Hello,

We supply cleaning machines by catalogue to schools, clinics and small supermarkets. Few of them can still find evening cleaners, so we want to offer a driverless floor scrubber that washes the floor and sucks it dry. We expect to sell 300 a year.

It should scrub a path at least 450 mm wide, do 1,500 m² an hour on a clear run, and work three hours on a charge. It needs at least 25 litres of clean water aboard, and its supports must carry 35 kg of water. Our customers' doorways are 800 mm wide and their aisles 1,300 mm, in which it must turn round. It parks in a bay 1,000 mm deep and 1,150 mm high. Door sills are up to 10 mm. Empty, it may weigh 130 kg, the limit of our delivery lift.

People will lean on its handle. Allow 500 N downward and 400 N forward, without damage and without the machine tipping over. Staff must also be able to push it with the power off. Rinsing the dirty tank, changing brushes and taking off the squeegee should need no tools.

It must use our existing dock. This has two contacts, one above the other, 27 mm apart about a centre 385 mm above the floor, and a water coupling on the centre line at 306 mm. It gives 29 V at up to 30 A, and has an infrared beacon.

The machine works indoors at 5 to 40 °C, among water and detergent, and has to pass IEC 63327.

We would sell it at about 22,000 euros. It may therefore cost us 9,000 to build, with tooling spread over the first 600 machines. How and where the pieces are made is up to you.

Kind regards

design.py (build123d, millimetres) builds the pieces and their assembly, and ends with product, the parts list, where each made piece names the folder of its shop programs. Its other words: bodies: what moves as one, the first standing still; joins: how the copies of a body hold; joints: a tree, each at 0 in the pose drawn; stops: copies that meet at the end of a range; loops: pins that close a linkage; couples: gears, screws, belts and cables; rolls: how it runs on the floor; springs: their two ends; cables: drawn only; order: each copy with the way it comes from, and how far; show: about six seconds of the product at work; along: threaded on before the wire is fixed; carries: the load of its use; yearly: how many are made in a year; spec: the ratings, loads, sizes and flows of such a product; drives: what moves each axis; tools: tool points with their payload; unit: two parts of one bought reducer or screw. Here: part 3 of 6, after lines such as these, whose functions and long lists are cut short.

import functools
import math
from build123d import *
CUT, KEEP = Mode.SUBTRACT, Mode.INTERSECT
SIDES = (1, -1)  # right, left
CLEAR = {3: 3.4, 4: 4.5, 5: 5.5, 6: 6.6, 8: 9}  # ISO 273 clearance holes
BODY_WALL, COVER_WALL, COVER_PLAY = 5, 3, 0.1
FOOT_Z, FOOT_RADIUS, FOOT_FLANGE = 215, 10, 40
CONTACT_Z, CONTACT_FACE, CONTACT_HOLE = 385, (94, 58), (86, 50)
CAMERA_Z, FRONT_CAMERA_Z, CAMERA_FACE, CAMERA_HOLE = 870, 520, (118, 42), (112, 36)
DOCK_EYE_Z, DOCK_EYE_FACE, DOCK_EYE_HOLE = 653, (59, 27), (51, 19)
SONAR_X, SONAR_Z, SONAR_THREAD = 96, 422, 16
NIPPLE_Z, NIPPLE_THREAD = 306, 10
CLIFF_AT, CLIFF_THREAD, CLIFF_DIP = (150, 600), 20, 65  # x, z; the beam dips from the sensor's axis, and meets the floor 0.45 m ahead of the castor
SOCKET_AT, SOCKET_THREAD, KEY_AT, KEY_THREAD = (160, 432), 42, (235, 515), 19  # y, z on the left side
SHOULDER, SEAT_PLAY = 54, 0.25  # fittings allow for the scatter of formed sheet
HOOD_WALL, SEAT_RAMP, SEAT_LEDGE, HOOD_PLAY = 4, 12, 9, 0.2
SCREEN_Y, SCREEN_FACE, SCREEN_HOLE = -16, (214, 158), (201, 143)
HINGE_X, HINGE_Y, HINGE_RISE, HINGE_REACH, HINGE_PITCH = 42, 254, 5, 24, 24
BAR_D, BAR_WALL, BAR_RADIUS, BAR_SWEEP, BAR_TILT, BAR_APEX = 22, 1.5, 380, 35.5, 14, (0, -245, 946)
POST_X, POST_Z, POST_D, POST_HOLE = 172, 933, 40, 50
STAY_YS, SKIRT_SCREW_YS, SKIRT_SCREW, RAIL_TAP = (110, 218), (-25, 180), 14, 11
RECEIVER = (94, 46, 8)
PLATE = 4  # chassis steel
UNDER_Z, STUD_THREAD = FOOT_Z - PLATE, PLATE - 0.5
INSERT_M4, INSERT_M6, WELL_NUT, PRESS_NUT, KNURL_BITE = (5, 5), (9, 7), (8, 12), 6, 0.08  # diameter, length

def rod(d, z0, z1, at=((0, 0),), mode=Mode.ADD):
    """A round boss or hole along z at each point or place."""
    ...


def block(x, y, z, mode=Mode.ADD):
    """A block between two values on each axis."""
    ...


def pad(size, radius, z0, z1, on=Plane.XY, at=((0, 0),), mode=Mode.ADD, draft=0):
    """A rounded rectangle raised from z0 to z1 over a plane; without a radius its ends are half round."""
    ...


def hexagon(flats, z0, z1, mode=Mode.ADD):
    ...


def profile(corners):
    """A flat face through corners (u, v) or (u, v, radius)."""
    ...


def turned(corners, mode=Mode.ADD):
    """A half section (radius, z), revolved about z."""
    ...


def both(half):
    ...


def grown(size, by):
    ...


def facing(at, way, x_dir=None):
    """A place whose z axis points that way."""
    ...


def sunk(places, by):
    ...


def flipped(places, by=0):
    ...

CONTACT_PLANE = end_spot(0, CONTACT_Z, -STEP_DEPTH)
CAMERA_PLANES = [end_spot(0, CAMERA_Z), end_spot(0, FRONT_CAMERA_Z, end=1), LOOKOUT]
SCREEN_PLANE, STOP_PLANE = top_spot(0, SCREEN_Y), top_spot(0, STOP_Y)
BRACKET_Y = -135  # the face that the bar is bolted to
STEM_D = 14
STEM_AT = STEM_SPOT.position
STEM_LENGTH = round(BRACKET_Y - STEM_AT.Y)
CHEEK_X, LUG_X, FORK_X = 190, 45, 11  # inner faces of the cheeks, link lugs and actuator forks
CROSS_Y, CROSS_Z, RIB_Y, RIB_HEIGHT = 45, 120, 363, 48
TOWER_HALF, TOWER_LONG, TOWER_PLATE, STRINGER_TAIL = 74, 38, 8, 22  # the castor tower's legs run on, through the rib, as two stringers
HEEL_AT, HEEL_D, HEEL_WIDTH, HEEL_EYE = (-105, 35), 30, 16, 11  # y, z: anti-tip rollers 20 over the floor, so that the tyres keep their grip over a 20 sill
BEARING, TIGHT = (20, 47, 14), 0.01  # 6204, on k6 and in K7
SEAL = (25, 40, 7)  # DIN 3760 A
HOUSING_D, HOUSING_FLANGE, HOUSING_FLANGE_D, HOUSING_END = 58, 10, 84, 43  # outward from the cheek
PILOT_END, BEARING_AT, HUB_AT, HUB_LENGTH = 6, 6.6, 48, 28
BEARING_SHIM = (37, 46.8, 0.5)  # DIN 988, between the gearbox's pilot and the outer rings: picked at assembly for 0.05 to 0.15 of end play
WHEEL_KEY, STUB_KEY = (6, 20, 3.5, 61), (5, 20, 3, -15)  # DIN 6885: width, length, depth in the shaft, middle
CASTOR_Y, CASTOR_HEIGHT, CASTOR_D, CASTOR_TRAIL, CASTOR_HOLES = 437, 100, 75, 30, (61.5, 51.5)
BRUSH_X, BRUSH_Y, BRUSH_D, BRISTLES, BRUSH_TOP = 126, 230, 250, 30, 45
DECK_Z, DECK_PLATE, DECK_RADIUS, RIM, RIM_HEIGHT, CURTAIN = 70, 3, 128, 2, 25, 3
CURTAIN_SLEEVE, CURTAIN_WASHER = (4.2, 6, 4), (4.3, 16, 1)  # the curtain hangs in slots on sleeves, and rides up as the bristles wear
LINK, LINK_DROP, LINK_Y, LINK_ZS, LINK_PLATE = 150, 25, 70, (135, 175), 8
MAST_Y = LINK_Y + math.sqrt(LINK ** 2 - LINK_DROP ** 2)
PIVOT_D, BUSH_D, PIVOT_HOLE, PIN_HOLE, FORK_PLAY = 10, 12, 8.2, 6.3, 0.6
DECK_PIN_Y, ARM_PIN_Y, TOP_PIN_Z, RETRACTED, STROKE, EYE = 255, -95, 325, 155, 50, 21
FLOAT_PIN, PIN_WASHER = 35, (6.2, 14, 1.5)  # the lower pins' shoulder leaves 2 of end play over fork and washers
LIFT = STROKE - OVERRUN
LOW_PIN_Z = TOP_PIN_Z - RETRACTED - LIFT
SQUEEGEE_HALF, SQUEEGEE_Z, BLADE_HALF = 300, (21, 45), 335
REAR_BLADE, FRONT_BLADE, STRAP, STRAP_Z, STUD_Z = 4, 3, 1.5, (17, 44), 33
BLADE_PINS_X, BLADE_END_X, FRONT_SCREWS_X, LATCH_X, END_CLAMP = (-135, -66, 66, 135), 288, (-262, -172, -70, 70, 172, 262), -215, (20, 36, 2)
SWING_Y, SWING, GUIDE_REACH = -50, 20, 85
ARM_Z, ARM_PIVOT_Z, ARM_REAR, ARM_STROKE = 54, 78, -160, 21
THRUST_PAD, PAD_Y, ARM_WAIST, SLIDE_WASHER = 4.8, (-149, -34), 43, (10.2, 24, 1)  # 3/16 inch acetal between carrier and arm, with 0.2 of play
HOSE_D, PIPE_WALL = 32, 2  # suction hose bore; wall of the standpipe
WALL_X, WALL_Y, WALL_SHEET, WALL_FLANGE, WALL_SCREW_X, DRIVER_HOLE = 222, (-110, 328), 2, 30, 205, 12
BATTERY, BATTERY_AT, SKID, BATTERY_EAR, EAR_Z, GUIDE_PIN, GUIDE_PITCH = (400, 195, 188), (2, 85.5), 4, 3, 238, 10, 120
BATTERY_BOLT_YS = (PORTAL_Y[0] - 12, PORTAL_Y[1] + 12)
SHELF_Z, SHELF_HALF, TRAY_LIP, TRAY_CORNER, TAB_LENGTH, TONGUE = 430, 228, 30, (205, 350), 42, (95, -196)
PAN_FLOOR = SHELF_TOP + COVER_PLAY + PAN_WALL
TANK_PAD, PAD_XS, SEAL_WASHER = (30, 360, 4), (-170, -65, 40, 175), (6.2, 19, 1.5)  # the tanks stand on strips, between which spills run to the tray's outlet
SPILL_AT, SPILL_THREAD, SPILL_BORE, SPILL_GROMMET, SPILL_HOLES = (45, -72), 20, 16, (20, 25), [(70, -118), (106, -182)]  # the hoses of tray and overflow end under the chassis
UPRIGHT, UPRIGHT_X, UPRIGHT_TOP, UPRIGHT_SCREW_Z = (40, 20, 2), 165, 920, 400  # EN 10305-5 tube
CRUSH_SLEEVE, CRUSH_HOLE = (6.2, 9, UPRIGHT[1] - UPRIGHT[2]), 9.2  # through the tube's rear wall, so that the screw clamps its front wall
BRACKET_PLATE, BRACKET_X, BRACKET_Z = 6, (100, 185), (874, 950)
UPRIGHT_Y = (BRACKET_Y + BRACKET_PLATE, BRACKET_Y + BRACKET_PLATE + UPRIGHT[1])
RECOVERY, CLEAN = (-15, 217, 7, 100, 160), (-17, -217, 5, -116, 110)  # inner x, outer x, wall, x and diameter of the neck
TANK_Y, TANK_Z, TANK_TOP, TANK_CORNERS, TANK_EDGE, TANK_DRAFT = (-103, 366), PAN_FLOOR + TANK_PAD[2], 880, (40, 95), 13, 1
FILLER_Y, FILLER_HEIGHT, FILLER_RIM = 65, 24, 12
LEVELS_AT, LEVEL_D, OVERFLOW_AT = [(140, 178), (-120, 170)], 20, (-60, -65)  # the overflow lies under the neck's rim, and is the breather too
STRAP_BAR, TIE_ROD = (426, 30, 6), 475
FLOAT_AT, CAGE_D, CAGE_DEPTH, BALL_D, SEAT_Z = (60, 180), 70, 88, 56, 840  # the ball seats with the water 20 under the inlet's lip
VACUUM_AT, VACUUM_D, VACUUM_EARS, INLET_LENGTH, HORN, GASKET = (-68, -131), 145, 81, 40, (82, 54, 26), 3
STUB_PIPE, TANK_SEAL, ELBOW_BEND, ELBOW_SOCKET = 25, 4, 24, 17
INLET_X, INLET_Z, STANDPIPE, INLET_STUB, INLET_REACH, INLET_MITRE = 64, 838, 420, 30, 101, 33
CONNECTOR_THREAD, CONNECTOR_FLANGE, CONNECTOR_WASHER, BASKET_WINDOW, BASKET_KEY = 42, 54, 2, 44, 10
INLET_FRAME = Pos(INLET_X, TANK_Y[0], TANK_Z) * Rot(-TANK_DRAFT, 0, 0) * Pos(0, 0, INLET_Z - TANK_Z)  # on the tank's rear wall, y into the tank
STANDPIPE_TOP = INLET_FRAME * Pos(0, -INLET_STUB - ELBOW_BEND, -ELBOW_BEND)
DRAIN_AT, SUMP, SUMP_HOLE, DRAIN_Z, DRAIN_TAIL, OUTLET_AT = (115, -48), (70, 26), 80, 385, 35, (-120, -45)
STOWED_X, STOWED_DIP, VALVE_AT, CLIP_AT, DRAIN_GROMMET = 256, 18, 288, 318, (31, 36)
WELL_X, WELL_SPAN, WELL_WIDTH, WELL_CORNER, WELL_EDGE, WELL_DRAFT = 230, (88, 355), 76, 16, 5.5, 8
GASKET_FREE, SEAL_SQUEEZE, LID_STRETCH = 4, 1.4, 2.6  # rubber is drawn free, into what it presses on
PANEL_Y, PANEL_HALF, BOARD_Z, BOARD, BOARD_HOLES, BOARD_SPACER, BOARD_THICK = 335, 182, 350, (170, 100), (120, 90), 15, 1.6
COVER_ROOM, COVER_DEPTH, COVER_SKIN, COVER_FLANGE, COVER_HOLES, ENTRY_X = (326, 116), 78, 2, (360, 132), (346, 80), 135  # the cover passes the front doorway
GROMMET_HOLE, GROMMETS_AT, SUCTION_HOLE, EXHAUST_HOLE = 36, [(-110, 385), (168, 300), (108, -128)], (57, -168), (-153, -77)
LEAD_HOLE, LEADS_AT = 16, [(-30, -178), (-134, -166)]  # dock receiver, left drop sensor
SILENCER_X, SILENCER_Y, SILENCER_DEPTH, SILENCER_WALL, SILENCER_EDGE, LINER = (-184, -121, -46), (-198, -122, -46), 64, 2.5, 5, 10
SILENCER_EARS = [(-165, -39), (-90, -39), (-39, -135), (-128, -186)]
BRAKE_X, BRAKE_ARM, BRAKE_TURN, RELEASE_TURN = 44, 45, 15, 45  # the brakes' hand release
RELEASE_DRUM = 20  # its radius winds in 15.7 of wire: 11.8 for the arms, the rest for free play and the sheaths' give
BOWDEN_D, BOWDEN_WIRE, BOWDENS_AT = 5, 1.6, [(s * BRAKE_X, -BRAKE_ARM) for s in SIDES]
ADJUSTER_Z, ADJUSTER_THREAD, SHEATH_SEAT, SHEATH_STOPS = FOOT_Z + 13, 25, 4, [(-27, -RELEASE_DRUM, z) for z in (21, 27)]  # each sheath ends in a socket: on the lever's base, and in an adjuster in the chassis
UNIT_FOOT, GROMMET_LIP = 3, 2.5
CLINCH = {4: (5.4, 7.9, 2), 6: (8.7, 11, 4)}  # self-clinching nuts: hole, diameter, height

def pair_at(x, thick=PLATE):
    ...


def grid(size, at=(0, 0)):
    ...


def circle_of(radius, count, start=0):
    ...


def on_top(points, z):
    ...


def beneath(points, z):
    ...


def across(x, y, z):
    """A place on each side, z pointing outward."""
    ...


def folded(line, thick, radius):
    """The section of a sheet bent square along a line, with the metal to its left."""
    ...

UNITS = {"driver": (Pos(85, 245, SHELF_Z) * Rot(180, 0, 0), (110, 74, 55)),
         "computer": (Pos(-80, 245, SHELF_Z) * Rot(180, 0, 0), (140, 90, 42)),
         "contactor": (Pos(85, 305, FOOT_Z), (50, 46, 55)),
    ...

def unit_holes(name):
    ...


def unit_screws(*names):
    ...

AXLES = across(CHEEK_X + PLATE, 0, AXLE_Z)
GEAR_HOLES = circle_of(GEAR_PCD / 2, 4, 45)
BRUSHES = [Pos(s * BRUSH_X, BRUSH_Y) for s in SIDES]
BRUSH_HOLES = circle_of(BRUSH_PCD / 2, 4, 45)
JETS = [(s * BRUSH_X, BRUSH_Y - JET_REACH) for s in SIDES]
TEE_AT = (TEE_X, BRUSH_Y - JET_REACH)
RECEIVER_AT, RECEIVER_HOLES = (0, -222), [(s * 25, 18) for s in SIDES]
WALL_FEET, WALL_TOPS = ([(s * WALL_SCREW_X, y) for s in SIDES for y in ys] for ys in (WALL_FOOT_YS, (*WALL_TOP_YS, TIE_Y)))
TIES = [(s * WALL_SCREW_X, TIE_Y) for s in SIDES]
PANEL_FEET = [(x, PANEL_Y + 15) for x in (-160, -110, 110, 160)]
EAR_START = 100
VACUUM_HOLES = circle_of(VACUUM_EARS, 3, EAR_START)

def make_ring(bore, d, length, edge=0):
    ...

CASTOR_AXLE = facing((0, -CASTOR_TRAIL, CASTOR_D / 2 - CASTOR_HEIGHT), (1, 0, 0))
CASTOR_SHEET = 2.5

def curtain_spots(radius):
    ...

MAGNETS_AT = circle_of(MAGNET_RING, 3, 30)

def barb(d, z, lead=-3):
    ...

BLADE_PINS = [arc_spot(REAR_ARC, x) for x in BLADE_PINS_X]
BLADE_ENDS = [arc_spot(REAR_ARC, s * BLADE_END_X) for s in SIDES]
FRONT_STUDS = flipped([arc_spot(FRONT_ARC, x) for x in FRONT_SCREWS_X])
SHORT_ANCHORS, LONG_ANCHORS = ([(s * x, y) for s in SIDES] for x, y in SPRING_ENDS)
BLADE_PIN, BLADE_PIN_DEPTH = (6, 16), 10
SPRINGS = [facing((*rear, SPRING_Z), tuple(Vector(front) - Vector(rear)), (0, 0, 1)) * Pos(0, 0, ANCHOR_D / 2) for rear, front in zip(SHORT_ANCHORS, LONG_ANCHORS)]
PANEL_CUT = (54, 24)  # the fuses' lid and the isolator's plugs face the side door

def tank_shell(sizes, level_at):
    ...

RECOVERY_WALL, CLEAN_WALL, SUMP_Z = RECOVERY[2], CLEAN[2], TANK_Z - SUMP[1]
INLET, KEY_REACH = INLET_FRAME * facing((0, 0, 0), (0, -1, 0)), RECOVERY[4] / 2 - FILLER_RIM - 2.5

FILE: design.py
def make_recovery_tank():
    with BuildPart() as tank:
        tank_shell(RECOVERY, LEVELS_AT[0])
        rod(HOSE_D + 2 * TANK_SEAL, TANK_TOP - RECOVERY_WALL, TANK_TOP, [FLOAT_AT], CUT)
        rod(CONNECTOR_THREAD + 0.5, -RECOVERY_WALL - 1, 1, [INLET], CUT)
        rod(BASKET_KEY, TANK_TOP, TANK_TOP + FILLER_HEIGHT, [(RECOVERY[3] + KEY_REACH, FILLER_Y)], CUT)  # the basket goes in one way only
        rod(STUB_PIPE + 2 * TANK_SEAL, SUMP_Z, SUMP_Z + RECOVERY_WALL, [DRAIN_AT], CUT)
    return tank.part


def make_clean_tank():
    with BuildPart() as tank:
        tank_shell(CLEAN, LEVELS_AT[1])
        rod(STUB_PIPE + 2 * TANK_SEAL, TANK_TOP - CLEAN_WALL, TANK_TOP, [OUTLET_AT], CUT)
        rod(SPILL_BORE + 2 * TANK_SEAL, TANK_TOP - CLEAN_WALL, TANK_TOP, [OVERFLOW_AT], CUT)
    return tank.part


def make_tank_strap():
    with BuildPart() as strap:  # two tie rods draw it down on both tanks
        pad(STRAP_BAR[:2], 5, 0, STRAP_BAR[2])
        rod(CLEAR[6], 0, STRAP_BAR[2], [(x, 0) for x, _ in TIES], CUT)
    return strap.part


BASKET_FLANGE = 2


def make_tank_lid(neck_d):
    r = (neck_d - LID_STRETCH) / 2
    with BuildPart() as lid:
        turned([(0, 0), (r, 0), (r, -16), (r + 2, -20), (r + 5, -20), (r + 5, 5, 2), (0, 5)])
        pad((neck_d - 20, 10), 0, 5, 16)  # grip
    return lid.part


def make_basket(neck_d, inlet=0):
    r, deep = neck_d / 2 - FILLER_RIM - 0.5, 140
    with BuildPart() as basket:
        turned([(0, -deep), (r - 2, -deep), (r, 0), (r + 6, 0), (r + 6, BASKET_FLANGE), (r - 1.5, BASKET_FLANGE), (r - 3.5, 1.5 - deep), (0, 1.5 - deep)])
        with Locations((0, 0, 10 - deep)), PolarLocations(r - 10, 12):
            Box(30, 3, 36, mode=CUT)
        if inlet:
            rod(inlet, 0, neck_d, [facing((INLET_X - RECOVERY[3], 0, (INLET_FRAME * Pos(0, INLET_REACH)).position.Z - TANK_TOP - FILLER_HEIGHT), (0, -1, 0))], CUT)
            rod(BASKET_KEY - 0.6, -12, BASKET_FLANGE, [(KEY_REACH, 0)])
    return basket.part


def make_standpipe():
    return make_ring(HOSE_D - 2 * PIPE_WALL, HOSE_D, STANDPIPE)


def make_inlet_pipe():
    with BuildPart() as pipe:  # its mitred end follows the basket's wall
        rod(HOSE_D, -INLET_REACH - HOSE_D, INLET_STUB)
        rod(HOSE_D - 2 * PIPE_WALL, -INLET_REACH - HOSE_D, INLET_STUB, mode=CUT)
        split(bisect_by=Plane(Pos(0, 0, -INLET_REACH) * Rot(0, -INLET_MITRE, 0)))
    return pipe.part


def make_tank_connector():
    with BuildPart() as connector:
        barrel(CONNECTOR_THREAD, CONNECTOR_FLANGE, 4, 20)
        hexagon(41, 4, 10)
        rod(HOSE_D + 0.1, -20, 10, mode=CUT)
    return connector.part


MOTOR_Z, SPIGOT_TOP = SHELF_Z - GASKET, TANK_TOP + 22
VACUUM_PIPE_Z = (MOTOR_Z + INLET_LENGTH, SPIGOT_TOP)


def make_vacuum_pipe():
    return make_ring(HOSE_D - 2 * PIPE_WALL, HOSE_D, VACUUM_PIPE_Z[1] - VACUUM_PIPE_Z[0])


ELBOW_MOUTH = facing((0, ELBOW_BEND, ELBOW_BEND), (0, 1, 0))


def elbow_bend():
    with BuildSketch() as section:
        Circle(HOSE_D / 2 + 3)
        Circle(HOSE_D / 2 - PIPE_WALL, mode=CUT)
    revolve(section.sketch, Axis((0, ELBOW_BEND, 0), (-1, 0, 0)), 90)


def make_elbow():
    with BuildPart() as elbow:
        elbow_bend()
        with Locations(Rot(180, 0, 0), ELBOW_MOUTH):
            add(make_ring(HOSE_D + 0.1, HOSE_D + 6, ELBOW_SOCKET))
    return elbow.part


CUFF_BORE = HOSE_D - SEAL_SQUEEZE


def make_hose_elbow():
    with BuildPart() as elbow:
        elbow_bend()
        with Locations(Rot(180, 0, 0)):
            add(make_ring(CUFF_BORE, HOSE_D + 6, ELBOW_SOCKET))
        with Locations(ELBOW_MOUTH):
            add(make_ring(HOSE_D - 2 * PIPE_WALL, HOSE_D, ELBOW_SOCKET))
    return elbow.part


def make_grommet(bore, hole, grip, lead_in=0):
    r, lip, top = hole / 2, hole / 2 + 3, grip + GROMMET_LIP
    mouth = [(bore / 2 + lead_in, top), (bore / 2, top - lead_in)] if lead_in else [(bore / 2, top)]
    with BuildPart() as grommet:
        turned([(bore / 2, -GROMMET_LIP), (lip, -GROMMET_LIP, 1), (lip, 0), (r, 0), (r, grip), (lip - 1.5, grip), (r - 0.5, top), *mouth])
    return grommet.part


def vacuum_foot(z0, z1):
    rod(VACUUM_D, z0, z1)
    with BuildSketch(Plane.XY.offset(z0)) as ears, PolarLocations(VACUUM_EARS - 10, 3, EAR_START):
        SlotCenterToCenter(20, 17)
    extrude(ears.sketch, z1 - z0)
    rod(CLEAR[6], z0, z1, VACUUM_HOLES, CUT)


def make_vacuum_gasket():
    with BuildPart() as gasket:
        vacuum_foot(0, GASKET_FREE)
        rod(VACUUM_D - 53, 0, GASKET_FREE, mode=CUT)
    return gasket.part


HORN_MOUTH = facing((-HORN[0], HORN[1], -HORN[2]), (-1, 0, 0))


def make_vacuum_motor():
    r, bore = VACUUM_D / 2, HOSE_D - 2 * PIPE_WALL
    with BuildPart() as motor:  # it hangs inlet up; the wet air leaves by the horn, apart from the air that cools the windings
        vacuum_foot(-3, 0)
        turned([(0, 0), (r, 0), (r, -62, 10), (43, -66), (43, -138, 8), (0, -138)])
        rod(HOSE_D, 0, INLET_LENGTH)
        rod(HOSE_D, -HORN[0], 0, [HORN_MOUTH])
        rod(VACUUM_D - 6, -50, -3, mode=CUT)
        rod(bore, -3, INLET_LENGTH, mode=CUT)
        rod(bore, -HORN[0], 0, [HORN_MOUTH], CUT)
        rod(10.1, -130, -50, mode=CUT)
        rod(42, -120.1, -74.9, mode=CUT)
        with Locations((0, 0, -82), (0, 0, -113)), PolarLocations(32, 6):
            Box(26, 10, 8, mode=CUT)  # cooling air
    return motor.part


def make_vacuum_fan():
    with BuildPart() as fan:
        rod(124, -30, -28)
        with Locations((0, 0, -18)), PolarLocations(40, 9):
            Box(40, 1.5, 20, rotation=(0, 0, -30))
        rod(10, -128, -28)
        rod(40, -120, -75)
    return fan.part


def make_float_cage():
    r, guide, bore, top = CAGE_D / 2, BALL_D / 2 + 0.3, HOSE_D / 2 - PIPE_WALL, SPIGOT_TOP - SEAT_Z
    collar = TANK_TOP - RECOVERY_WALL - GROMMET_LIP - SEAT_Z
    with BuildPart() as cage:  # pulled down out of its seal, it comes out through the neck
        turned([(0, -CAGE_DEPTH), (r, -CAGE_DEPTH), (r, 3), (HOSE_D / 2 + 3, 6), (HOSE_D / 2 + 3, collar), (HOSE_D / 2, collar), (HOSE_D / 2, top - 1), (HOSE_D / 2 - 0.5, top),
                (bore, top), (bore, 0), (guide, 0), (guide, 3 - CAGE_DEPTH), (0, 3 - CAGE_DEPTH)])
        with Locations((0, 0, -CAGE_DEPTH / 2)), PolarLocations(r - 3, 8):
            Box(14, 14, CAGE_DEPTH - 12, mode=CUT)
    return cage.part


def make_float_ball():
    with BuildPart() as ball:
        Sphere(BALL_D / 2)
    return ball.part


def spigot_neck(wall):
    """A barb beyond this length holds a spigot in its seal."""
    return wall + GROMMET_LIP + 0.2


STRAINER_BARBS = [facing((0, 0, 13), (1, 0, 0)), facing((0, 0, 13), (0, -1, 0))]  # to the pump; from the dock


def make_strainer():
    neck, dip = spigot_neck(CLEAN_WALL), TANK_Z + CLEAN_WALL + 5 - TANK_TOP
    with BuildPart() as strainer:  # its bowl unscrews under the hood
        turned([(0, 60), (20, 60, 8), (22, 22), (22, GROMMET_LIP), (STUB_PIPE / 2, GROMMET_LIP), (STUB_PIPE / 2, -neck), (0, -neck)])
        barb(STUB_PIPE, -neck)
        rod(10, dip, -neck)
        rod(9, 0, 40, STRAINER_BARBS)
        rod(6, 0, 40, STRAINER_BARBS, CUT)
        rod(32, 6, 54, mode=CUT)
        rod(8, dip, 6, mode=CUT)
    return strainer.part


OVERFLOW_RISE = 13


def make_tank_elbow(d, wall, reach):
    """Its barbed spigot points along z into the tank, its hose tail along x."""
    neck, r = spigot_neck(wall), d / 2 + 2.5
    tail = [facing((0, 0, -reach), (1, 0, 0))]
    with BuildPart() as elbow:
        turned([(0, neck), (d / 2, neck), (d / 2, -GROMMET_LIP), (r, -GROMMET_LIP), (r, -reach - r, 2), (0, -reach - r)])
        barb(d, neck, 3)
        rod(d, 0, DRAIN_TAIL, tail)
        rod(0.84 * d, -reach - 0.44 * d, neck + 3, mode=CUT)
        rod(0.8 * d, 0, DRAIN_TAIL, tail, CUT)
    return elbow.part


VALVE_LENGTH, VALVE_BORE, VALVE_PLUG = 104, 20, 32
VALVE_WAY = [facing((0, 0, 0), (0, 1, 0))]


def make_drain_valve():
    with BuildPart() as valve:
        rod(STUB_PIPE, *both(VALVE_LENGTH / 2), VALVE_WAY)
        turned([(0, -19), (21, -19, 4), (21, 21, 4), (0, 21)])
        rod(VALVE_BORE, *both(VALVE_LENGTH / 2), VALVE_WAY, CUT)
        rod(VALVE_PLUG + 0.06, *both(15.05), mode=CUT)
        rod(10.06, 0, 21, mode=CUT)
    return valve.part


def make_drain_handle():
    with BuildPart() as handle:
        rod(VALVE_PLUG, *both(15))
        rod(10, 15, 22)
        pad((44, 12), 0, 22, 34)
        rod(VALVE_BORE, *both(VALVE_PLUG), [facing((0, 0, 0), (1, 0, 0))], CUT)
    return handle.part


def make_drain_cap():
    r = (STUB_PIPE - SEAL_SQUEEZE) / 2
    with BuildPart() as cap:
        turned([(0, 0), (r, 0), (r, -12), (r + 1, -13), (r + 4, -13), (r + 4, 4, 2), (0, 4)])
    return cap.part


def make_drain_clip():
    reach = STOWED_X - WELL_X
    seat = [facing((0, 0, reach), (1, 0, 0))]
    with BuildPart() as clip:
        block(both(7), both(9), (0, reach))
        rod(STUB_PIPE + 5, *both(7), seat)
        rod(STUB_PIPE, *both(7), seat, CUT)
        extrude(Plane.YZ * profile([(s * half, reach + z) for s in SIDES for half, z in [(12, 0), (12, 5), (16, 16)][::s]]), 7, both=True, mode=CUT)
        rod(9, UNIT_FOOT, reach, mode=CUT)
        rod(CLEAR[4], 0, UNIT_FOOT, mode=CUT)
    return clip.part


def make_handle_upright():
    wide, deep, wall = UPRIGHT
    with BuildPart() as post:  # leads the push bar's force into shelf and chassis
        pad((wide, deep), 1.5 * wall, 0, UPRIGHT_TOP - FOOT_Z)
        pad((wide - 2 * wall, deep - 2 * wall), wall / 2, 0, UPRIGHT_TOP - FOOT_Z, mode=CUT)
        screw = [facing((0, 0, UPRIGHT_SCREW_Z - FOOT_Z), (0, 1, 0))]
        rod(CLEAR[6], 0, deep, screw, CUT)
        rod(CRUSH_HOLE, -deep, 0, screw, CUT)
    return post.part


def make_handle_bracket():
    (inner, outer), (low, top) = BRACKET_X, BRACKET_Z
    with BuildPart() as bracket:
        extrude(profile([(inner, low, 6), (outer, low, 6), (outer, top, 12), (inner, top, 6)]), BRACKET_PLATE)
        rod(CLEAR[8], 0, BRACKET_PLATE, [(POST_X, STEM_AT.Z)], CUT)
        rod(4, 0, BRACKET_PLATE, [(p.position.X, p.position.Z) for p in unit_screws("release")], CUT)
    return bracket.part


LEVER_PIN, LEVER_THICK, LEVER_PEG = 8, 8, 10


def make_release_base():
    with BuildPart() as base:
        long, wide, high = unit_case("release")
        rod(LEVER_PIN, high, high + LEVER_THICK + 0.2)
        rod(14, high + LEVER_THICK + 0.2, high + LEVER_THICK + 2)
        rod(4, high, high + 6, [(0, LEVER_PEG)])  # stop peg
        (x, y, low), (_, _, top) = SHEATH_STOPS
        block((x, -long / 2 + 4), (y - 5, -wide / 2 + 4), (0, low - 4))
        block((x - 7, x + 4), grown(both(5), y), (0, top + 4))  # the sheaths' stop
        sockets = [facing(at, (-1, 0, 0)) for at in SHEATH_STOPS]
        rod(BOWDEN_D + 0.2, 0, 7, sockets, CUT)
        rod(BOWDEN_WIRE + 0.8, -4, 0, sockets, CUT)
    return base.part


def make_release_lever():
    low = UNITS["release"][1][2] + 0.1
    with BuildPart() as lever:
        rod(2 * RELEASE_DRUM, low, low + LEVER_THICK)  # both wires wind on this drum
        pad((100, 14), 0, low, low + LEVER_THICK, Plane.XY.rotated((0, 0, -90)), [(50, 0)])
        rod(LEVER_PIN + 0.05, low, low + LEVER_THICK, mode=CUT)
        with BuildSketch(Plane.XY.offset(low)):
            SlotArc(Edge.make_circle(LEVER_PEG, Plane.XY, 90 - RELEASE_TURN, 90), 4.05)
        extrude(amount=6.5, mode=CUT)
    return lever.part


STEM_TAP = 18


def make_bar_stem():
    with BuildPart() as stem:
        rod(STEM_D, 0, STEM_LENGTH)
        chamfer(stem.edges().filter_by(GeomType.CIRCLE), 0.5)
        rod(8, 0, STEM_TAP, mode=CUT)
    return stem.part


def make_bar_plug():
    r, bore = BAR_D / 2, BAR_D / 2 - BAR_WALL
    with BuildPart() as plug:
        ribs = [corner for z in (-12, -8, -4) for corner in ((bore - 1, z), (bore, z + 1.5), (bore, z + 3), (bore - 1, z + 3))]  # as squeezed in the tube
        turned([(0, -12), *ribs, (bore - 1, 0), (r, 0), (r, 9, 8.5), (0, 9)])
    return plug.part


# ---------------------------------------------------------------- electrics
BOARD_FACE = facing((0, PANEL_Y, BOARD_Z), (0, 1, 0), (-1, 0, 0))
ENTRIES = [BOARD_FACE * Pos(s * ENTRY_X, 0) for s in SIDES]
SENSORS = ("CLIFF_R", "DROP_R", "DOCK", "DROP_L", "CLIFF_L")
SONAR_PLUGS = ("FRONT_R", "FLANK_R", "REAR_R", "REAR_L", "FLANK_L", "FRONT_L")
PLUG_X = 77
PLUGS = {**{name: (-PLUG_X, y) for name, y in (("SUPPLY", 34), ("BRUSH_R", 8), ("PUMP", -12), ("WATER", -30))},
         **{name: (PLUG_X, y) for name, y in (("VACUUM", 32), ("BRUSH_L", 8), ("DECK", -14), ("ARM", -33))},
         **{name: (16 * k - 40, -43) for k, name in enumerate(SONAR_PLUGS)},
         **{name: (13 * k - 19, -28) for k, name in enumerate(SENSORS)}, "COMPUTER": (16, 42), "TRACTION": (31, 42)}  # keyed sockets on the control board


def make_electrics_plate():
    with BuildPart() as plate:
        extrude(Plane.YZ * folded([(PANEL_Y - PLATE, SHELF_Z - 5), (PANEL_Y - PLATE, FOOT_Z), (PANEL_Y + 28, FOOT_Z)], PLATE, 5), PANEL_HALF, both=True)
        rod(CLEAR[6], FOOT_Z, FOOT_Z + PLATE, PANEL_FEET, CUT)
        rod(GROMMET_HOLE, -PLATE, 0, ENTRIES + [LOW_ENTRY], CUT)
        rod(3, -PLATE, 0, [BOARD_FACE * Pos(*p) for p in grid(BOARD_HOLES)], CUT)
        rod(4, -PLATE, 0, [BOARD_FACE * Pos(*p) for p in grid(COVER_HOLES)], CUT)
    return plate.part


LOW_ENTRY = BOARD_FACE * Pos(105, -96)


def cover_hump(wall):
    with BuildPart() as hump:
        with BuildSketch():
            RectangleRounded(*grown(COVER_ROOM, 2 * wall), 22 + wall)
        extrude(amount=COVER_DEPTH + wall, taper=4)
        fillet(hump.edges().group_by(Axis.Z)[-1], 6 + wall)
    return hump.part


def make_electrics_cover():
    with BuildPart() as cover:
        pad(COVER_FLANGE, 0.5, 0, COVER_SKIN)
        add(cover_hump(COVER_SKIN))
        add(cover_hump(0), mode=CUT)
        rod(CLEAR[4], 0, COVER_SKIN, grid(COVER_HOLES), CUT)
    return cover.part


def make_control_board():
    with BuildPart() as board:
        block(both(BOARD[0] / 2), both(BOARD[1] / 2), (0, BOARD_THICK))
        rod(3.2, 0, BOARD_THICK, grid(BOARD_HOLES), CUT)
    return board.part


def make_board_spacer():
    with BuildPart() as spacer:
        hexagon(5.5, 0, BOARD_SPACER)
        rod(3, -6, 0)
        rod(3, BOARD_SPACER - 8, BOARD_SPACER, mode=CUT)
    return spacer.part


BATTERY_PLUGS = [(BATTERY[0] / 2 + 9, 30, z) for z in (95, 150)]  # keyed, two poles each: load, charge
BATTERY_BUS = (BATTERY[0] / 2 + 7, -50, 170)  # keyed: CAN from its management board


def make_battery():
    wide, long, high = BATTERY
    wall, ear, bolts = WALL_X - BATTERY_AT[0], EAR_Z - FOOT_Z, grown(BATTERY_BOLT_YS, -BATTERY_AT[1])
    with BuildPart() as battery:  # it slides in on skids: two pins enter the left wall, and its ear is screwed to the right one
        pad((wide, long), 8, SKID, high)
        pad((wide - 40, 20), 5, 0, SKID, at=[(0, s * GUIDE_PITCH / 2) for s in SIDES])
        with Locations(*[facing((-wide / 2, s * GUIDE_PITCH / 2, ear), (-1, 0, 0)) * Pos(0, 0, -5) for s in SIDES]):
            add(make_ring(0, GUIDE_PIN, 35, 3))
        block((wide / 2, wall), both(GUIDE_PITCH / 2), grown(both(10), ear))
        pad((bolts[1] - bolts[0] + 18, 20), 4, wall, wall + BATTERY_EAR, Plane.YZ, [(sum(bolts) / 2, ear)])
        rod(CLEAR[6], 0, BATTERY_EAR, [facing((wall, y, ear), (1, 0, 0)) for y in bolts], CUT)
        for x, y, z in BATTERY_PLUGS:
            block(grown(both(9), x), (y - 55, y), grown(both(20), z))
        x, y, z = BATTERY_BUS
        block(grown(both(7), x), grown(both(9), y), (z - 30, z))
        pad((30, 110), 8, high - 15, high, at=[(s * 165, 0) for s in SIDES], mode=CUT)  # grips
    return battery.part


def unit_case(name, radius=4):
    """A bought unit's case on its foot."""
    long, wide, high = UNITS[name][1]
    pad((long, wide), radius, 0, high)
    pad((long + 28, min(wide - 2 * radius, 30)), 3, 0, UNIT_FOOT)
    rod(CLEAR[4], 0, UNIT_FOOT, unit_holes(name), CUT)
    return long, wide, high


def make_finned_unit(name):
    with BuildPart() as unit:
        long, wide, high = unit_case(name)
        with Locations((0, 0, high)), GridLocations(8, 0, long // 8 - 4, 1):
            Box(4, wide, 12, mode=CUT)
    return unit.part


def make_contactor():
    with BuildPart() as unit:
        long, wide, high = unit_case("contactor", 14)
        rod(10, high, high + 5, [(s * 13, 0) for s in SIDES])  # main terminals
    return unit.part


def make_breaker():
    with BuildPart() as unit:
        long, wide, high = unit_case("breaker")
        rod(10, high, high + 5, [(s * 18, 0) for s in SIDES])
        rod(14, -5, 0)  # sealed rocker, behind the side door
    return unit.part


def make_precharge_resistor():
    with BuildPart() as unit:
        long, wide, high = unit_case("precharge", 2)
        rod(4, high, high + 4, [(s * 18, 0) for s in SIDES])  # terminals
    return unit.part


FUSE_STUDS = [(x, s * 11) for x in (-22, 0, 22) for s in SIDES]  # in and out: charge, converter, control board


def make_fuse_block():
    with BuildPart() as unit:
        long, wide, high = unit_case("fuses")
        rod(9, high, high + 5, FUSE_STUDS)
        pad(grown(PANEL_CUT, -1), 4, -12, 0)  # lid
    return unit.part


def make_isolator():
    with BuildPart() as unit:
        long, wide, high = unit_case("isolator")
        rod(9, high, high + 5, [(-22, 0)])
        pad((22, PANEL_CUT[1] - 2), 4, -18, 0, at=[(s * 14, 0) for s in SIDES])  # keyed plugs: dock contacts, side socket
    return unit.part


def make_scanner():
    with BuildPart() as unit:
        long, wide, high = unit_case("scanner", 8)
        turned([(0, high), (28, high), (25, high + 25, 4), (0, high + 25)])
    return unit.part


def make_drop_sensor():
    with BuildPart() as unit:
        long, wide, high = unit_case("left drop")
        rod(10, high - 2, high, [(s * 7, 0) for s in SIDES], CUT)
    return unit.part

def make_sounder():
    with BuildPart() as unit:  # it is heard through the body's sound holes and the gap under the cap
        long, d, high = UNITS["sounder"][1]
        rod(d, 0, high)
        pad((long + 28, 16), 0, 0, UNIT_FOOT)
        rod(CLEAR[4], 0, UNIT_FOOT, unit_holes("sounder"), CUT)
        rod(10, high - 2, high, mode=CUT)
    return unit.part


def make_safety_relay():
    with BuildPart() as unit:
        long, wide, high = unit_case("relay", 2)
        for s in SIDES:  # terminal steps
            block((s * (long / 2 - 14), s * long), both(wide), (high - 18, high), CUT)
    return unit.part


def make_pump():
    with BuildPart() as unit:
        long, wide, high = unit_case("pump")
        axis = facing((0, 0, 34), (1, 0, 0))
        rod(52, -long / 2, 22, [axis])
        pad((wide, 60), 14, 22, long / 2, Plane(axis))
        barbs = on_top([(43, s * 15) for s in SIDES], 34)  # in, out
        rod(9, 0, 45, barbs)
        rod(6, 20, 45, barbs, CUT)
    return unit.part


def make_water_valve():
    with BuildPart() as unit:
        long, wide, high = unit_case("valve")
        rod(28, high, high + 25)  # coil
        barbs = [facing((0, 0, 32), (0, s, 0)) for s in SIDES]  # in, out
        rod(9, 0, 32, barbs)
        rod(6, 14, 32, barbs, CUT)
    return unit.part


def make_dock_receiver():
    with BuildPart() as unit:
        pad(RECEIVER[:2], 5, -RECEIVER[2], 0)
        rod(CLEAR[4], -RECEIVER[2], 0, RECEIVER_HOLES, CUT)
    return unit.part


# ---------------------------------------------------------------- fittings in the covers; z points out of the cover
HOUSING_DEPTH, CAMERA, CAMERA_SCREWS_X, PANE, PANE_THICK = 32, (90, 25, 25), 22.5, (108, 32), 2
CARRIER_DEPTH, CONTACT, CONTACT_Y, CONTACT_SEAT, CONTACT_SCREW_X, CONTACT_TAP, CARRIER_SCREWS_X = 11, (80, 15, 12), 13.5, -8, 32, 7.5, 12
CLAMP_SHEET, CLAMP_GAP, FIT = 1.5, 1.5, 0.6
CLAMP_BACK = CLAMP_GAP + CLAMP_SHEET
SLEEVE, RING_THICK, TAG = (5.3, 8, CARRIER_DEPTH + CONTACT_SEAT), 1, 20  # a copper sleeve leads from each contact to its terminal: no plastic lies in the joint
TERMINALS = [(CONTACT_SCREW_X, s * CONTACT_Y) for s in SIDES]


def make_camera_housing():
    with BuildPart() as housing:
        pad(grown(CAMERA_HOLE, -FIT), 0, 0, -HOUSING_DEPTH, draft=1)
        fillet(housing.edges().group_by(Axis.Z)[0], 2)
        pad(CAMERA_FACE, 0, 0, PANE_THICK)
        pad(grown(PANE, FIT), 0, 0, PANE_THICK, mode=CUT)
        pad(grown(CAMERA_HOLE, -FIT - 2 * COVER_WALL), 0, 0, COVER_WALL - HOUSING_DEPTH, mode=CUT, draft=1)
        rod(CLEAR[3], -HOUSING_DEPTH, 0, [(s * CAMERA_SCREWS_X, 0) for s in SIDES], CUT)
        rod(14, -HOUSING_DEPTH, 0, mode=CUT)  # USB-C plug
    return housing.part


def make_camera_window():
    with BuildPart() as pane:
        pad(PANE, 0, 0, PANE_THICK)
    return pane.part


def make_depth_camera():
    with BuildPart() as camera:
        pad(CAMERA[:2], 0, 0, CAMERA[2])
        rod(9, CAMERA[2] - 1, CAMERA[2], [(x, 0) for x in (-32, -10, 18, 32)], CUT)
        rod(3, 0, 5, [(s * CAMERA_SCREWS_X, 0) for s in SIDES], CUT)
    return camera.part


def panel_clamp(hole, depth, half, screws_x, crown):
    """A stirrup behind a fitting; its legs bear on the inside of the body, and its shims are peeled to suit the wall."""
    span, back, foot = hole[1] / 2 + 1 + CLAMP_SHEET, -depth - CLAMP_BACK, -BODY_WALL - crown
    extrude(Plane.YZ * folded([(-span, foot), (-span, back), (span, back), (span, foot)], CLAMP_SHEET, CLAMP_SHEET), half, both=True)
    rod(CLEAR[3], back, -depth, [(s * screws_x, 0) for s in SIDES], CUT)


def make_camera_clamp():
    with BuildPart() as clamp:
        panel_clamp(CAMERA_HOLE, HOUSING_DEPTH, 29, CAMERA_SCREWS_X, 0.3)
        rod(14, -HOUSING_DEPTH - CLAMP_BACK, -HOUSING_DEPTH, mode=CUT)
    return clamp.part


def make_contact_clamp():
    with BuildPart() as clamp:
        panel_clamp(CONTACT_HOLE, CARRIER_DEPTH, 20, CARRIER_SCREWS_X, 0.05)
    return clamp.part


def make_contact_carrier():
    with BuildPart() as carrier:
        pad(grown(CONTACT_HOLE, -FIT), 5, 0, -CARRIER_DEPTH, draft=1)
        chamfer(carrier.edges().group_by(Axis.Z)[0], 1)
        pad(CONTACT_FACE, 6, 0, 3)
        pad(grown(CONTACT[:2], 0.8), 0.5, 3, CONTACT_SEAT, at=[(0, s * CONTACT_Y) for s in SIDES], mode=CUT, draft=1)
        for x, long in ((0, 17), (-27.5, 24), (27.5, 24)):  # the web between the contacts is cored from behind
            pad((long, 6), 1, -CARRIER_DEPTH, 0, at=[(x, 0)], mode=CUT, draft=1)
        rod(CLEAR[5], -CARRIER_DEPTH, 0, grid((2 * CONTACT_SCREW_X, 2 * CONTACT_Y)), CUT)
        rod(SLEEVE[1] + 0.2, -CARRIER_DEPTH, 0, TERMINALS, CUT)
        rod(2.3, -CARRIER_DEPTH, -2, [(s * CARRIER_SCREWS_X, 0) for s in SIDES], CUT)
    return carrier.part


def make_contact():
    with BuildPart() as contact:
        block(both(CONTACT[0] / 2), both(CONTACT[1] / 2), (0, CONTACT[2]))
        rod(5, 0, CONTACT_TAP, [(s * CONTACT_SCREW_X, 0) for s in SIDES], CUT)
    return contact.part


def make_ring_terminal():
    with BuildPart() as terminal:
        rod(12, 0, RING_THICK)
        block((0, TAG), both(3), (0, RING_THICK))
        rod(6, 10, TAG, [facing((0, 0, 3.5), (1, 0, 0))])
        rod(SLEEVE[0], 0, RING_THICK, mode=CUT)
    return terminal.part


def make_dock_eye():
    with BuildPart() as eye:
        pad(DOCK_EYE_FACE, 4, 0, 1.5)
        pad(grown(DOCK_EYE_HOLE, -FIT), 5, -20, 0)
        pad(DOCK_EYE_HOLE, 2, 1, 1.5, mode=CUT)
    return eye.part


def barrel(thread, flange, proud, depth):
    turned([(0, -depth), (thread / 2, -depth), (thread / 2, 0), (flange / 2, 0), (flange / 2, proud, proud * 0.6), (0, proud)])


def make_sonar():
    with BuildPart() as sonar:
        barrel(SONAR_THREAD, 21, 2.5, 22)
        turned([(4.5, 1.5), (6.5, 1.5), (6.5, 3), (4.5, 3)], CUT)
    return sonar.part


def make_cliff_sensor():
    dip, face = math.radians(CLIFF_DIP), 24
    lens = Vector(0, -14, 3) + Vector(0, math.cos(dip), math.sin(dip)) * (face / 2)
    with BuildPart() as sensor:
        rod(CLIFF_THREAD, -18, 0)
        extrude(Plane.YZ * profile([(-14, 0), (-14, 3), (face * math.cos(dip) - 14, face * math.sin(dip) + 3, 2), (14, 16, 6), (14, 0)]), 14, both=True)
        rod(12, -1, 0, [facing(lens, (0, -math.sin(dip), math.cos(dip)))], CUT)
    return sensor.part


def make_level_sensor():
    with BuildPart() as sensor:
        barrel(LEVEL_D, 30, 12, 16)
        barb(LEVEL_D, -GROMMET_LIP - spigot_neck(RECOVERY_WALL))
    return sensor.part


def make_charge_socket():
    with BuildPart() as socket:
        barrel(SOCKET_THREAD, 54, 2.5, 24)
        rod(34, -14, 3, mode=CUT)
        rod(5, -14, -4, [(s * 8, 0) for s in SIDES])
    return socket.part


def make_key_switch():
    with BuildPart() as switch:
        barrel(KEY_THREAD, 25, 7, 26)
        block(both(1), both(5), (0, 7), CUT)
    return switch.part


def make_fill_nipple():
    with BuildPart() as nipple:
        turned([(2.5, -14), (NIPPLE_THREAD / 2, -14), (NIPPLE_THREAD / 2, 0), (8, 0), (8, 4), (6, 4), (6, 16, 2), (2.5, 16)])
    return nipple.part


def make_fill_elbow():
    with BuildPart() as elbow:
        rod(16, 0, 20)
        barbs = [facing((0, 0, 14), (1, 0, 0))]
        rod(9, 0, 26, barbs)
        rod(5, 0, 26, barbs, CUT)
        rod(NIPPLE_THREAD, 0, 17.5, mode=CUT)
    return elbow.part


SCREEN_GLASS, SCREEN_BOX, SCREEN_HOLES, SCREEN_FRAME = (192, 134), (170, 110), (186, 128), 2


def make_screen():
    with BuildPart() as screen:
        pad(SCREEN_FACE, 6, 0, 1.5)
        pad(grown(SCREEN_GLASS, 3), 2.5, 0, 1.5, mode=CUT)
        pad(grown(SCREEN_HOLE, -1), 5, -HOOD_WALL, 0)
        pad(SCREEN_BOX, 6, -24, 0)
        rod(3, -HOOD_WALL, 0, grid(SCREEN_HOLES), CUT)
    return screen.part


def make_screen_glass():
    with BuildPart() as glass:
        pad(SCREEN_GLASS, 1, 0.5, 1.5)
    return glass.part


def make_screen_seal():
    with BuildPart() as seal:
        pad(grown(SCREEN_GLASS, 3), 2.5, 0, 1.5)
        pad(grown(SCREEN_GLASS, -0.5), 1, 0.6, 1.5, mode=CUT)
        pad(grown(SCREEN_GLASS, -12), 1, 0, 1, mode=CUT)
    return seal.part


def make_screen_frame():
    with BuildPart() as frame:
        pad(grown(SCREEN_FACE, 4), 8, 0, SCREEN_FRAME)
        pad(grown(SCREEN_BOX, 2), 7, 0, SCREEN_FRAME, mode=CUT)
        rod(CLEAR[3], 0, SCREEN_FRAME, grid(SCREEN_HOLES), CUT)
    return frame.part


def make_stop_switch():
    with BuildPart() as switch:
        barrel(22, 29.5, 8, 40)
    return switch.part


def make_stop_head():
    with BuildPart() as head:
        turned([(0, 8), (11, 8), (11, 22), (20, 24), (20, 32, 4), (0, 35)])
    return head.part


def hinge_leaf(way, knuckles):
    pad((40, 26), 4, 0, 3, at=[(0, way * (HINGE_REACH - 5))])
    for span in knuckles:
        block(span, (0, way * 12), (0.5, 3))
        rod(9.6, *span, [HINGE_PIN])
    rod(CLEAR[4], 0, 3, [(s * HINGE_PITCH / 2, way * HINGE_REACH) for s in SIDES], CUT)


HINGE_PIN = facing((0, 0, HINGE_RISE), (1, 0, 0))


def make_fixed_leaf():
    with BuildPart() as leaf:
        hinge_leaf(1, [(-18, -8.1), (8.1, 18)])
        block(both(8.1), (0, 12), (0, 3), CUT)  # window for the stop lug
        rod(5, -10, 10, [HINGE_PIN])
    return leaf.part


def make_moving_leaf():
    with BuildPart() as leaf:
        hinge_leaf(-1, [both(8)])
        block(both(8), (0, HINGE_RISE - 3), (HINGE_RISE, HINGE_RISE + 9))  # stop lug
        rod(5.05, -10, 10, [HINGE_PIN], CUT)
    return leaf.part


# ---------------------------------------------------------------- standard parts
@functools.cache
def make_button_screw(d, length):
    """ISO 7380"""
    head, high = {3: 5.7, 4: 7.6, 5: 9.5, 6: 10.5, 8: 14}[d] / 2, 0.55 * d
    with BuildPart() as screw:
        turned([(0, -length), (d / 2 - 0.4, -length), (d / 2, 0.4 - length), (d / 2, 0), (head, 0), (head, 0.2 * high), (0.8 * head, 0.7 * high), (0.55 * head, high), (0, high)])
        hexagon(0.62 * d, 0.3 * high, high, CUT)
    return screw.part


def make_cap_screw(d, length, head, high, shoulder=(0, 0)):
    """ISO 4762, or ISO 7379 with a shoulder (diameter, length)."""
    with BuildPart() as screw:
        rod(d, -length, 0)
        if shoulder[1]:
            rod(shoulder[0], 0, shoulder[1])
        rod(head, shoulder[1], shoulder[1] + high)
        hexagon(0.65 * d, shoulder[1] + high / 2, shoulder[1] + high, CUT)
    return screw.part


def make_nut(d, flats, high, collar=0):
    with BuildPart() as nut:
        hexagon(flats, 0, high)
        if collar:
            rod(0.9 * flats, high, collar)
        rod(d, 0, high + collar, mode=CUT)
    return nut.part


def make_clinch_nut(d):
    shank, body, high = CLINCH[d]
    with BuildPart() as nut:
        rod(shank, -0.9, 0)
        rod(body, 0, high)
        rod(d, -1, high, mode=CUT)
    return nut.part


def make_press_nut():
    with BuildPart() as nut:
        turned([(2, -3), (PRESS_NUT / 2, -3), (PRESS_NUT / 2, 0), (5, 0), (5, 2), (2, 2)])
    return nut.part


def make_insert(d, size):
    with BuildPart() as insert:
        rod(size[0], -size[1], 0)
        rod(d, -size[1], 0, mode=CUT)
    return insert.part


def make_flanged_insert(d, size, flange, thick):
    with BuildPart() as insert:
        rod(size[0], thick - size[1], 0)
        chamfer(insert.edges().group_by(Axis.Z)[0], 0.4)
        rod(flange, 0, thick)
        rod(d, thick - size[1], thick, mode=CUT)
    return insert.part


def make_stud(d, length):
    """A flush self-clinching stud, or, with a negative length, a threaded rod."""
    with BuildPart() as stud:
        rod(d, 0, length)
        chamfer(stud.edges().filter_by(GeomType.CIRCLE).sort_by_distance((0, 0, length))[0], d / 10)
    return stud.part


def make_thumb_screw(length):
    with BuildPart() as screw:
        add(make_ring(0, 16, 3.5, 0.5))
        rod(1.2, 0, 3.5, circle_of(8.2, 24), CUT)
        rod(4, -length, 0)
    return screw.part


# ---------------------------------------------------------------- where each copy stands
HERE = [Pos(0, 0, 0)]
HALF_TURN = Rot(0, 0, 180)


def along(places, *steps):
    return [place * Pos(0, 0, z) for place in places for z in steps]


def within(places, inner):
    return [place * p for place in places for p in inner]


def pins(z, shoulder):
    return [facing((-shoulder / 2, y, z), (1, 0, 0)) for y in (DECK_PIN_Y, ARM_PIN_Y)]


CASTOR = Pos(0, CASTOR_Y, CASTOR_HEIGHT)
DECK_HALVES = [Pos(0, BRUSH_Y), Pos(0, BRUSH_Y) * HALF_TURN]
LUG_PIVOTS = [p for z in LINK_ZS for p in across(LUG_X + PLATE, LINK_Y, z)]
MAST_PIVOTS = [p for z in LINK_ZS for p in across(LUG_X + PLATE, MAST_Y, z - LINK_DROP)]
ARM_PIVOTS = across(LUG_X + PLATE, LINK_Y, ARM_PIVOT_Z)
HEELS = flipped(across(CHEEK_X, *HEEL_AT))
CARRIER_PIVOTS = beneath([(0, SWING_Y), (0, SWING_Y - GUIDE_REACH)], ARM_Z)
ACTUATORS = [facing((0, DECK_PIN_Y, TOP_PIN_Z), (0, 0, -1), (0, 1, 0)), facing((0, ARM_PIN_Y, TOP_PIN_Z), (0, 0, -1), (0, -1, 0))]
ACTUATOR_PINS, FLOAT_PINS = pins(TOP_PIN_Z, 2 * (FORK_X + PLATE)), pins(LOW_PIN_Z, FLOAT_PIN)
FILLERS = on_top([(tank[3], FILLER_Y) for tank in (RECOVERY, CLEAN)], TANK_TOP + FILLER_HEIGHT)
OVERFLOW = Pos(*OVERFLOW_AT, TANK_TOP) * Rot(0, 0, -68) * Rot(180, 0, 0)
STANDPIPE_FOOT, SEALED_Z = STANDPIPE_TOP * Pos(0, 0, -STANDPIPE), PAN_FLOOR + SEAL_WASHER[2]
LEVELS = on_top(LEVELS_AT, TANK_TOP)
WALL_UNIT_SCREWS = unit_screws("breaker", "fuses", "isolator", "converter", "relay")
SHELF_UNIT_NUTS = unit_screws("driver", "computer")
VACUUM, RELEASE = Pos(*VACUUM_AT, MOTOR_Z), UNITS["release"][0]
HOSE_ELBOWS = [Pos(*FLOAT_AT, SPIGOT_TOP) * Rot(0, 0, 135), Pos(*VACUUM_AT, SPIGOT_TOP) * Rot(0, 0, -10), VACUUM * HORN_MOUTH]
BALL_Z = SEAT_Z + 3 - CAGE_DEPTH + BALL_D / 2
CAMERAS, CHARGER, SCREEN, STOP = [p.location for p in CAMERA_PLANES], [CONTACT_PLANE.location], [SCREEN_PLANE.location], [STOP_PLANE.location]
CAMERA_SHIMS = within(CAMERAS, beneath([(s * CAMERA_SCREWS_X, 0) for s in SIDES], -HOUSING_DEPTH))
CONTACT_SHIMS = within(CHARGER, beneath([(s * CARRIER_SCREWS_X, 0) for s in SIDES], -CARRIER_DEPTH))
TERMINAL_SEATS = within(CHARGER, beneath(TERMINALS, -CARRIER_DEPTH))
BAND_FACE, HOOD_BACK = REAR_BLADE + STRAP, HOOD_WALL + SEAT_PLAY
PLACES = {
    # chassis
    "Chassis plate": HERE,
    "Cheek": pair_at(CHEEK_X),
    "Cross plate": [Plane.XZ.offset(-CROSS_Y).location],
    "Front rib": [Plane.XZ.offset(-RIB_Y).location],
    "Stringer": pair_at(TOWER_HALF - PLATE),
    "Link lug": pair_at(LUG_X),
    "Actuator post": within([Pos(0, DECK_PIN_Y, TOP_PIN_Z), Pos(0, ARM_PIN_Y, TOP_PIN_Z) * HALF_TURN], pair_at(FORK_X)),
    "Castor tower": [CASTOR],
    "Skirt stay": [Pos(0, y) * Rot(0, 0, turn) * Plane.XZ.location for turn in (0, 180) for y in STAY_YS],
    "Handle upright": on_top([(s * UPRIGHT_X, sum(UPRIGHT_Y) / 2) for s in SIDES], FOOT_Z),
    "Handle bracket": within([Pos(0, UPRIGHT_Y[0]), Pos(0, BRACKET_Y) * HALF_TURN], [Plane.XZ.location]),
    "Castor plate": [CASTOR],
    "Castor fork": [CASTOR],
    "Castor wheel": [CASTOR * CASTOR_AXLE],
    "Castor bolt": within([CASTOR], beneath(grid(CASTOR_HOLES), -CASTOR_SHEET)),
    "Castor nut": within([CASTOR], on_top(grid(CASTOR_HOLES), TOWER_PLATE)),
    "Heel roller": along(HEELS, 0.15),
    "Heel axle": HEELS,
    "Heel nut": flipped(HEELS, PLATE),
    "Chassis nut": beneath(WALL_FEET + PANEL_FEET, UNDER_Z),
    "Chassis grommet": beneath(GROMMETS_AT, FOOT_Z),
    "Lead grommet": beneath(LEADS_AT, FOOT_Z),
    "Spill grommet": beneath(SPILL_HOLES, FOOT_Z),
    "Exhaust grommet": beneath([EXHAUST_HOLE], FOOT_Z),
    "Suction grommet": beneath([SUCTION_HOLE], FOOT_Z),
    "Silencer": [Pos(0, 0, UNDER_Z)],
    "Silencer liner": [Pos(0, 0, UNDER_Z - SILENCER_DEPTH + SILENCER_WALL)],
    "Silencer screw": beneath(SILENCER_EARS, UNDER_Z - UNIT_FOOT),
    "Cable adjuster": on_top(BOWDENS_AT, ADJUSTER_Z),
    "Adjuster nut": on_top(BOWDENS_AT, FOOT_Z),
    # traction
    "Traction gearbox": AXLES,
    "Gearbox output": AXLES,
    "Traction stator": AXLES,
    "Traction rotor": AXLES,
    "Traction brake": AXLES,
    "Brake arm": AXLES,
    "Traction encoder": AXLES,
    "Bearing housing": AXLES,
    "Bearing outer ring": along(AXLES, BEARING_AT, BEARING_AT + BEARING[2]),
    "Bearing inner ring": along(AXLES, BEARING_AT, BEARING_AT + BEARING[2]),
    "Bearing shim": along(AXLES, BEARING_AT - BEARING_SHIM[2]),
    "Shaft seal": along(AXLES, HOUSING_END - SEAL[2]),
    "Wheel shaft": AXLES,
    "Circlip": along(AXLES, BEARING_AT - 1.2),
    "Wheel key": AXLES,
    "Gearbox key": AXLES,
    "Housing screw": within(AXLES, on_top(GEAR_HOLES, HOUSING_FLANGE)),
    "Wheel centre": AXLES,
    "Tyre": AXLES,
    "Wheel washer": along(AXLES, HUB_AT + HUB_LENGTH),
    "Wheel screw": along(AXLES, HUB_AT + HUB_LENGTH + 1.5),
    # brush deck
    "Deck plate": HERE,
    "Deck rim": DECK_HALVES,
    "Deck mast": within([Pos(0, MAST_Y)], pair_at(LUG_X)),
    "Deck ear": within([Pos(0, DECK_PIN_Y, LOW_PIN_Z)], pair_at(FORK_X)),
    "Splash curtain": DECK_HALVES,
    "Curtain sleeve": within(DECK_HALVES, curtain_spots(DECK_RADIUS)),
    "Curtain washer": within(DECK_HALVES, curtain_spots(DECK_RADIUS + CURTAIN_SLEEVE[2])),
    "Curtain screw": within(DECK_HALVES, curtain_spots(DECK_RADIUS + CURTAIN_SLEEVE[2] + CURTAIN_WASHER[2])),
    "Curtain nut": within(DECK_HALVES, flipped(curtain_spots(DECK_RADIUS - RIM), 0.03)),
    "Link": [Pos(0, LINK_Y, z) * p * Rot(0, 0, -math.degrees(math.asin(LINK_DROP / LINK))) for z in LINK_ZS for p in pair_at(LUG_X + PLATE + 1, LINK_PLATE)],
    "Link bush": LUG_PIVOTS + MAST_PIVOTS,
    "Lug pivot": LUG_PIVOTS,
    "Lug nut": flipped(LUG_PIVOTS, PLATE),
    "Mast pivot": MAST_PIVOTS,
    "Mast nut": flipped(MAST_PIVOTS, PLATE),
    "Arm pivot": ARM_PIVOTS,
    "Arm nut": flipped(ARM_PIVOTS, PLATE),
    "Carrier pivot": CARRIER_PIVOTS,
    "Carrier nut": flipped(CARRIER_PIVOTS, PLATE),
    "Brush motor": BRUSHES,
    "Brush shaft": BRUSHES,
    "Brush motor screw": within(BRUSHES, beneath(BRUSH_HOLES, DECK_Z)),
    "Hub key": along(BRUSHES, BRUSH_TOP - STUB_KEY[3]),
    "Brush hub": BRUSHES,
    "Hub magnet": within(BRUSHES, on_top(MAGNETS_AT, BRUSH_TOP)),
    "Hub washer": flipped(along(BRUSHES, BRISTLES)),
    "Hub screw": flipped(along(BRUSHES, BRISTLES - 1.5)),
    "Brush disc": BRUSHES,
    "Brush bristles": BRUSHES,
    "Brush ring": along(BRUSHES, BRUSH_TOP - 2),
    "Water jet": [Pos(*JETS[0]), Pos(*JETS[1]) * HALF_TURN],
    "Water tee": [Pos(*TEE_AT)],
    "Actuator": ACTUATORS,
    "Actuator rod": along(ACTUATORS, LIFT),
    "Actuator pin": ACTUATOR_PINS,
    "Actuator nut": flipped(ACTUATOR_PINS),
    "Float pin": FLOAT_PINS,
    "Float washer": along(FLOAT_PINS, 0, FLOAT_PIN - PIN_WASHER[2]),
    "Float nut": flipped(FLOAT_PINS),
    # squeegee
    "Lift arm": HERE,
    "Arm ear": within([Pos(0, ARM_PIN_Y, LOW_PIN_Z)], pair_at(FORK_X)),
    "Arm bush": along(ARM_PIVOTS, FORK_PLAY),
    "Carrier": HERE,
    "Carrier bush": [Pos(0, SWING_Y, SQUEEGEE_Z[1] - 1)],
    "Thrust pad": [Pos(0, 0, ARM_Z - THRUST_PAD)],
    "Slide washer": [Pos(0, SWING_Y - GUIDE_REACH, SQUEEGEE_Z[1] - SLIDE_WASHER[2])],
    "Long anchor": beneath(LONG_ANCHORS, ARM_Z),
    "Short anchor": beneath(SHORT_ANCHORS, SQUEEGEE_Z[1]),
    "Centring spring": SPRINGS,
    "Squeegee bar": HERE,
    "Blade pin": sunk(BLADE_PINS, BLADE_PIN_DEPTH),
    "Rear blade": HERE,
    "Front blade": HERE,
    "Long band": HERE,
    "Short band": HERE,
    "Front band": HERE,
    "End clamp": along(BLADE_ENDS, BAND_FACE),
    "End screw": along(BLADE_ENDS, BAND_FACE + END_CLAMP[2]),
    "Blade screw": along(FRONT_STUDS, FRONT_BLADE + STRAP),
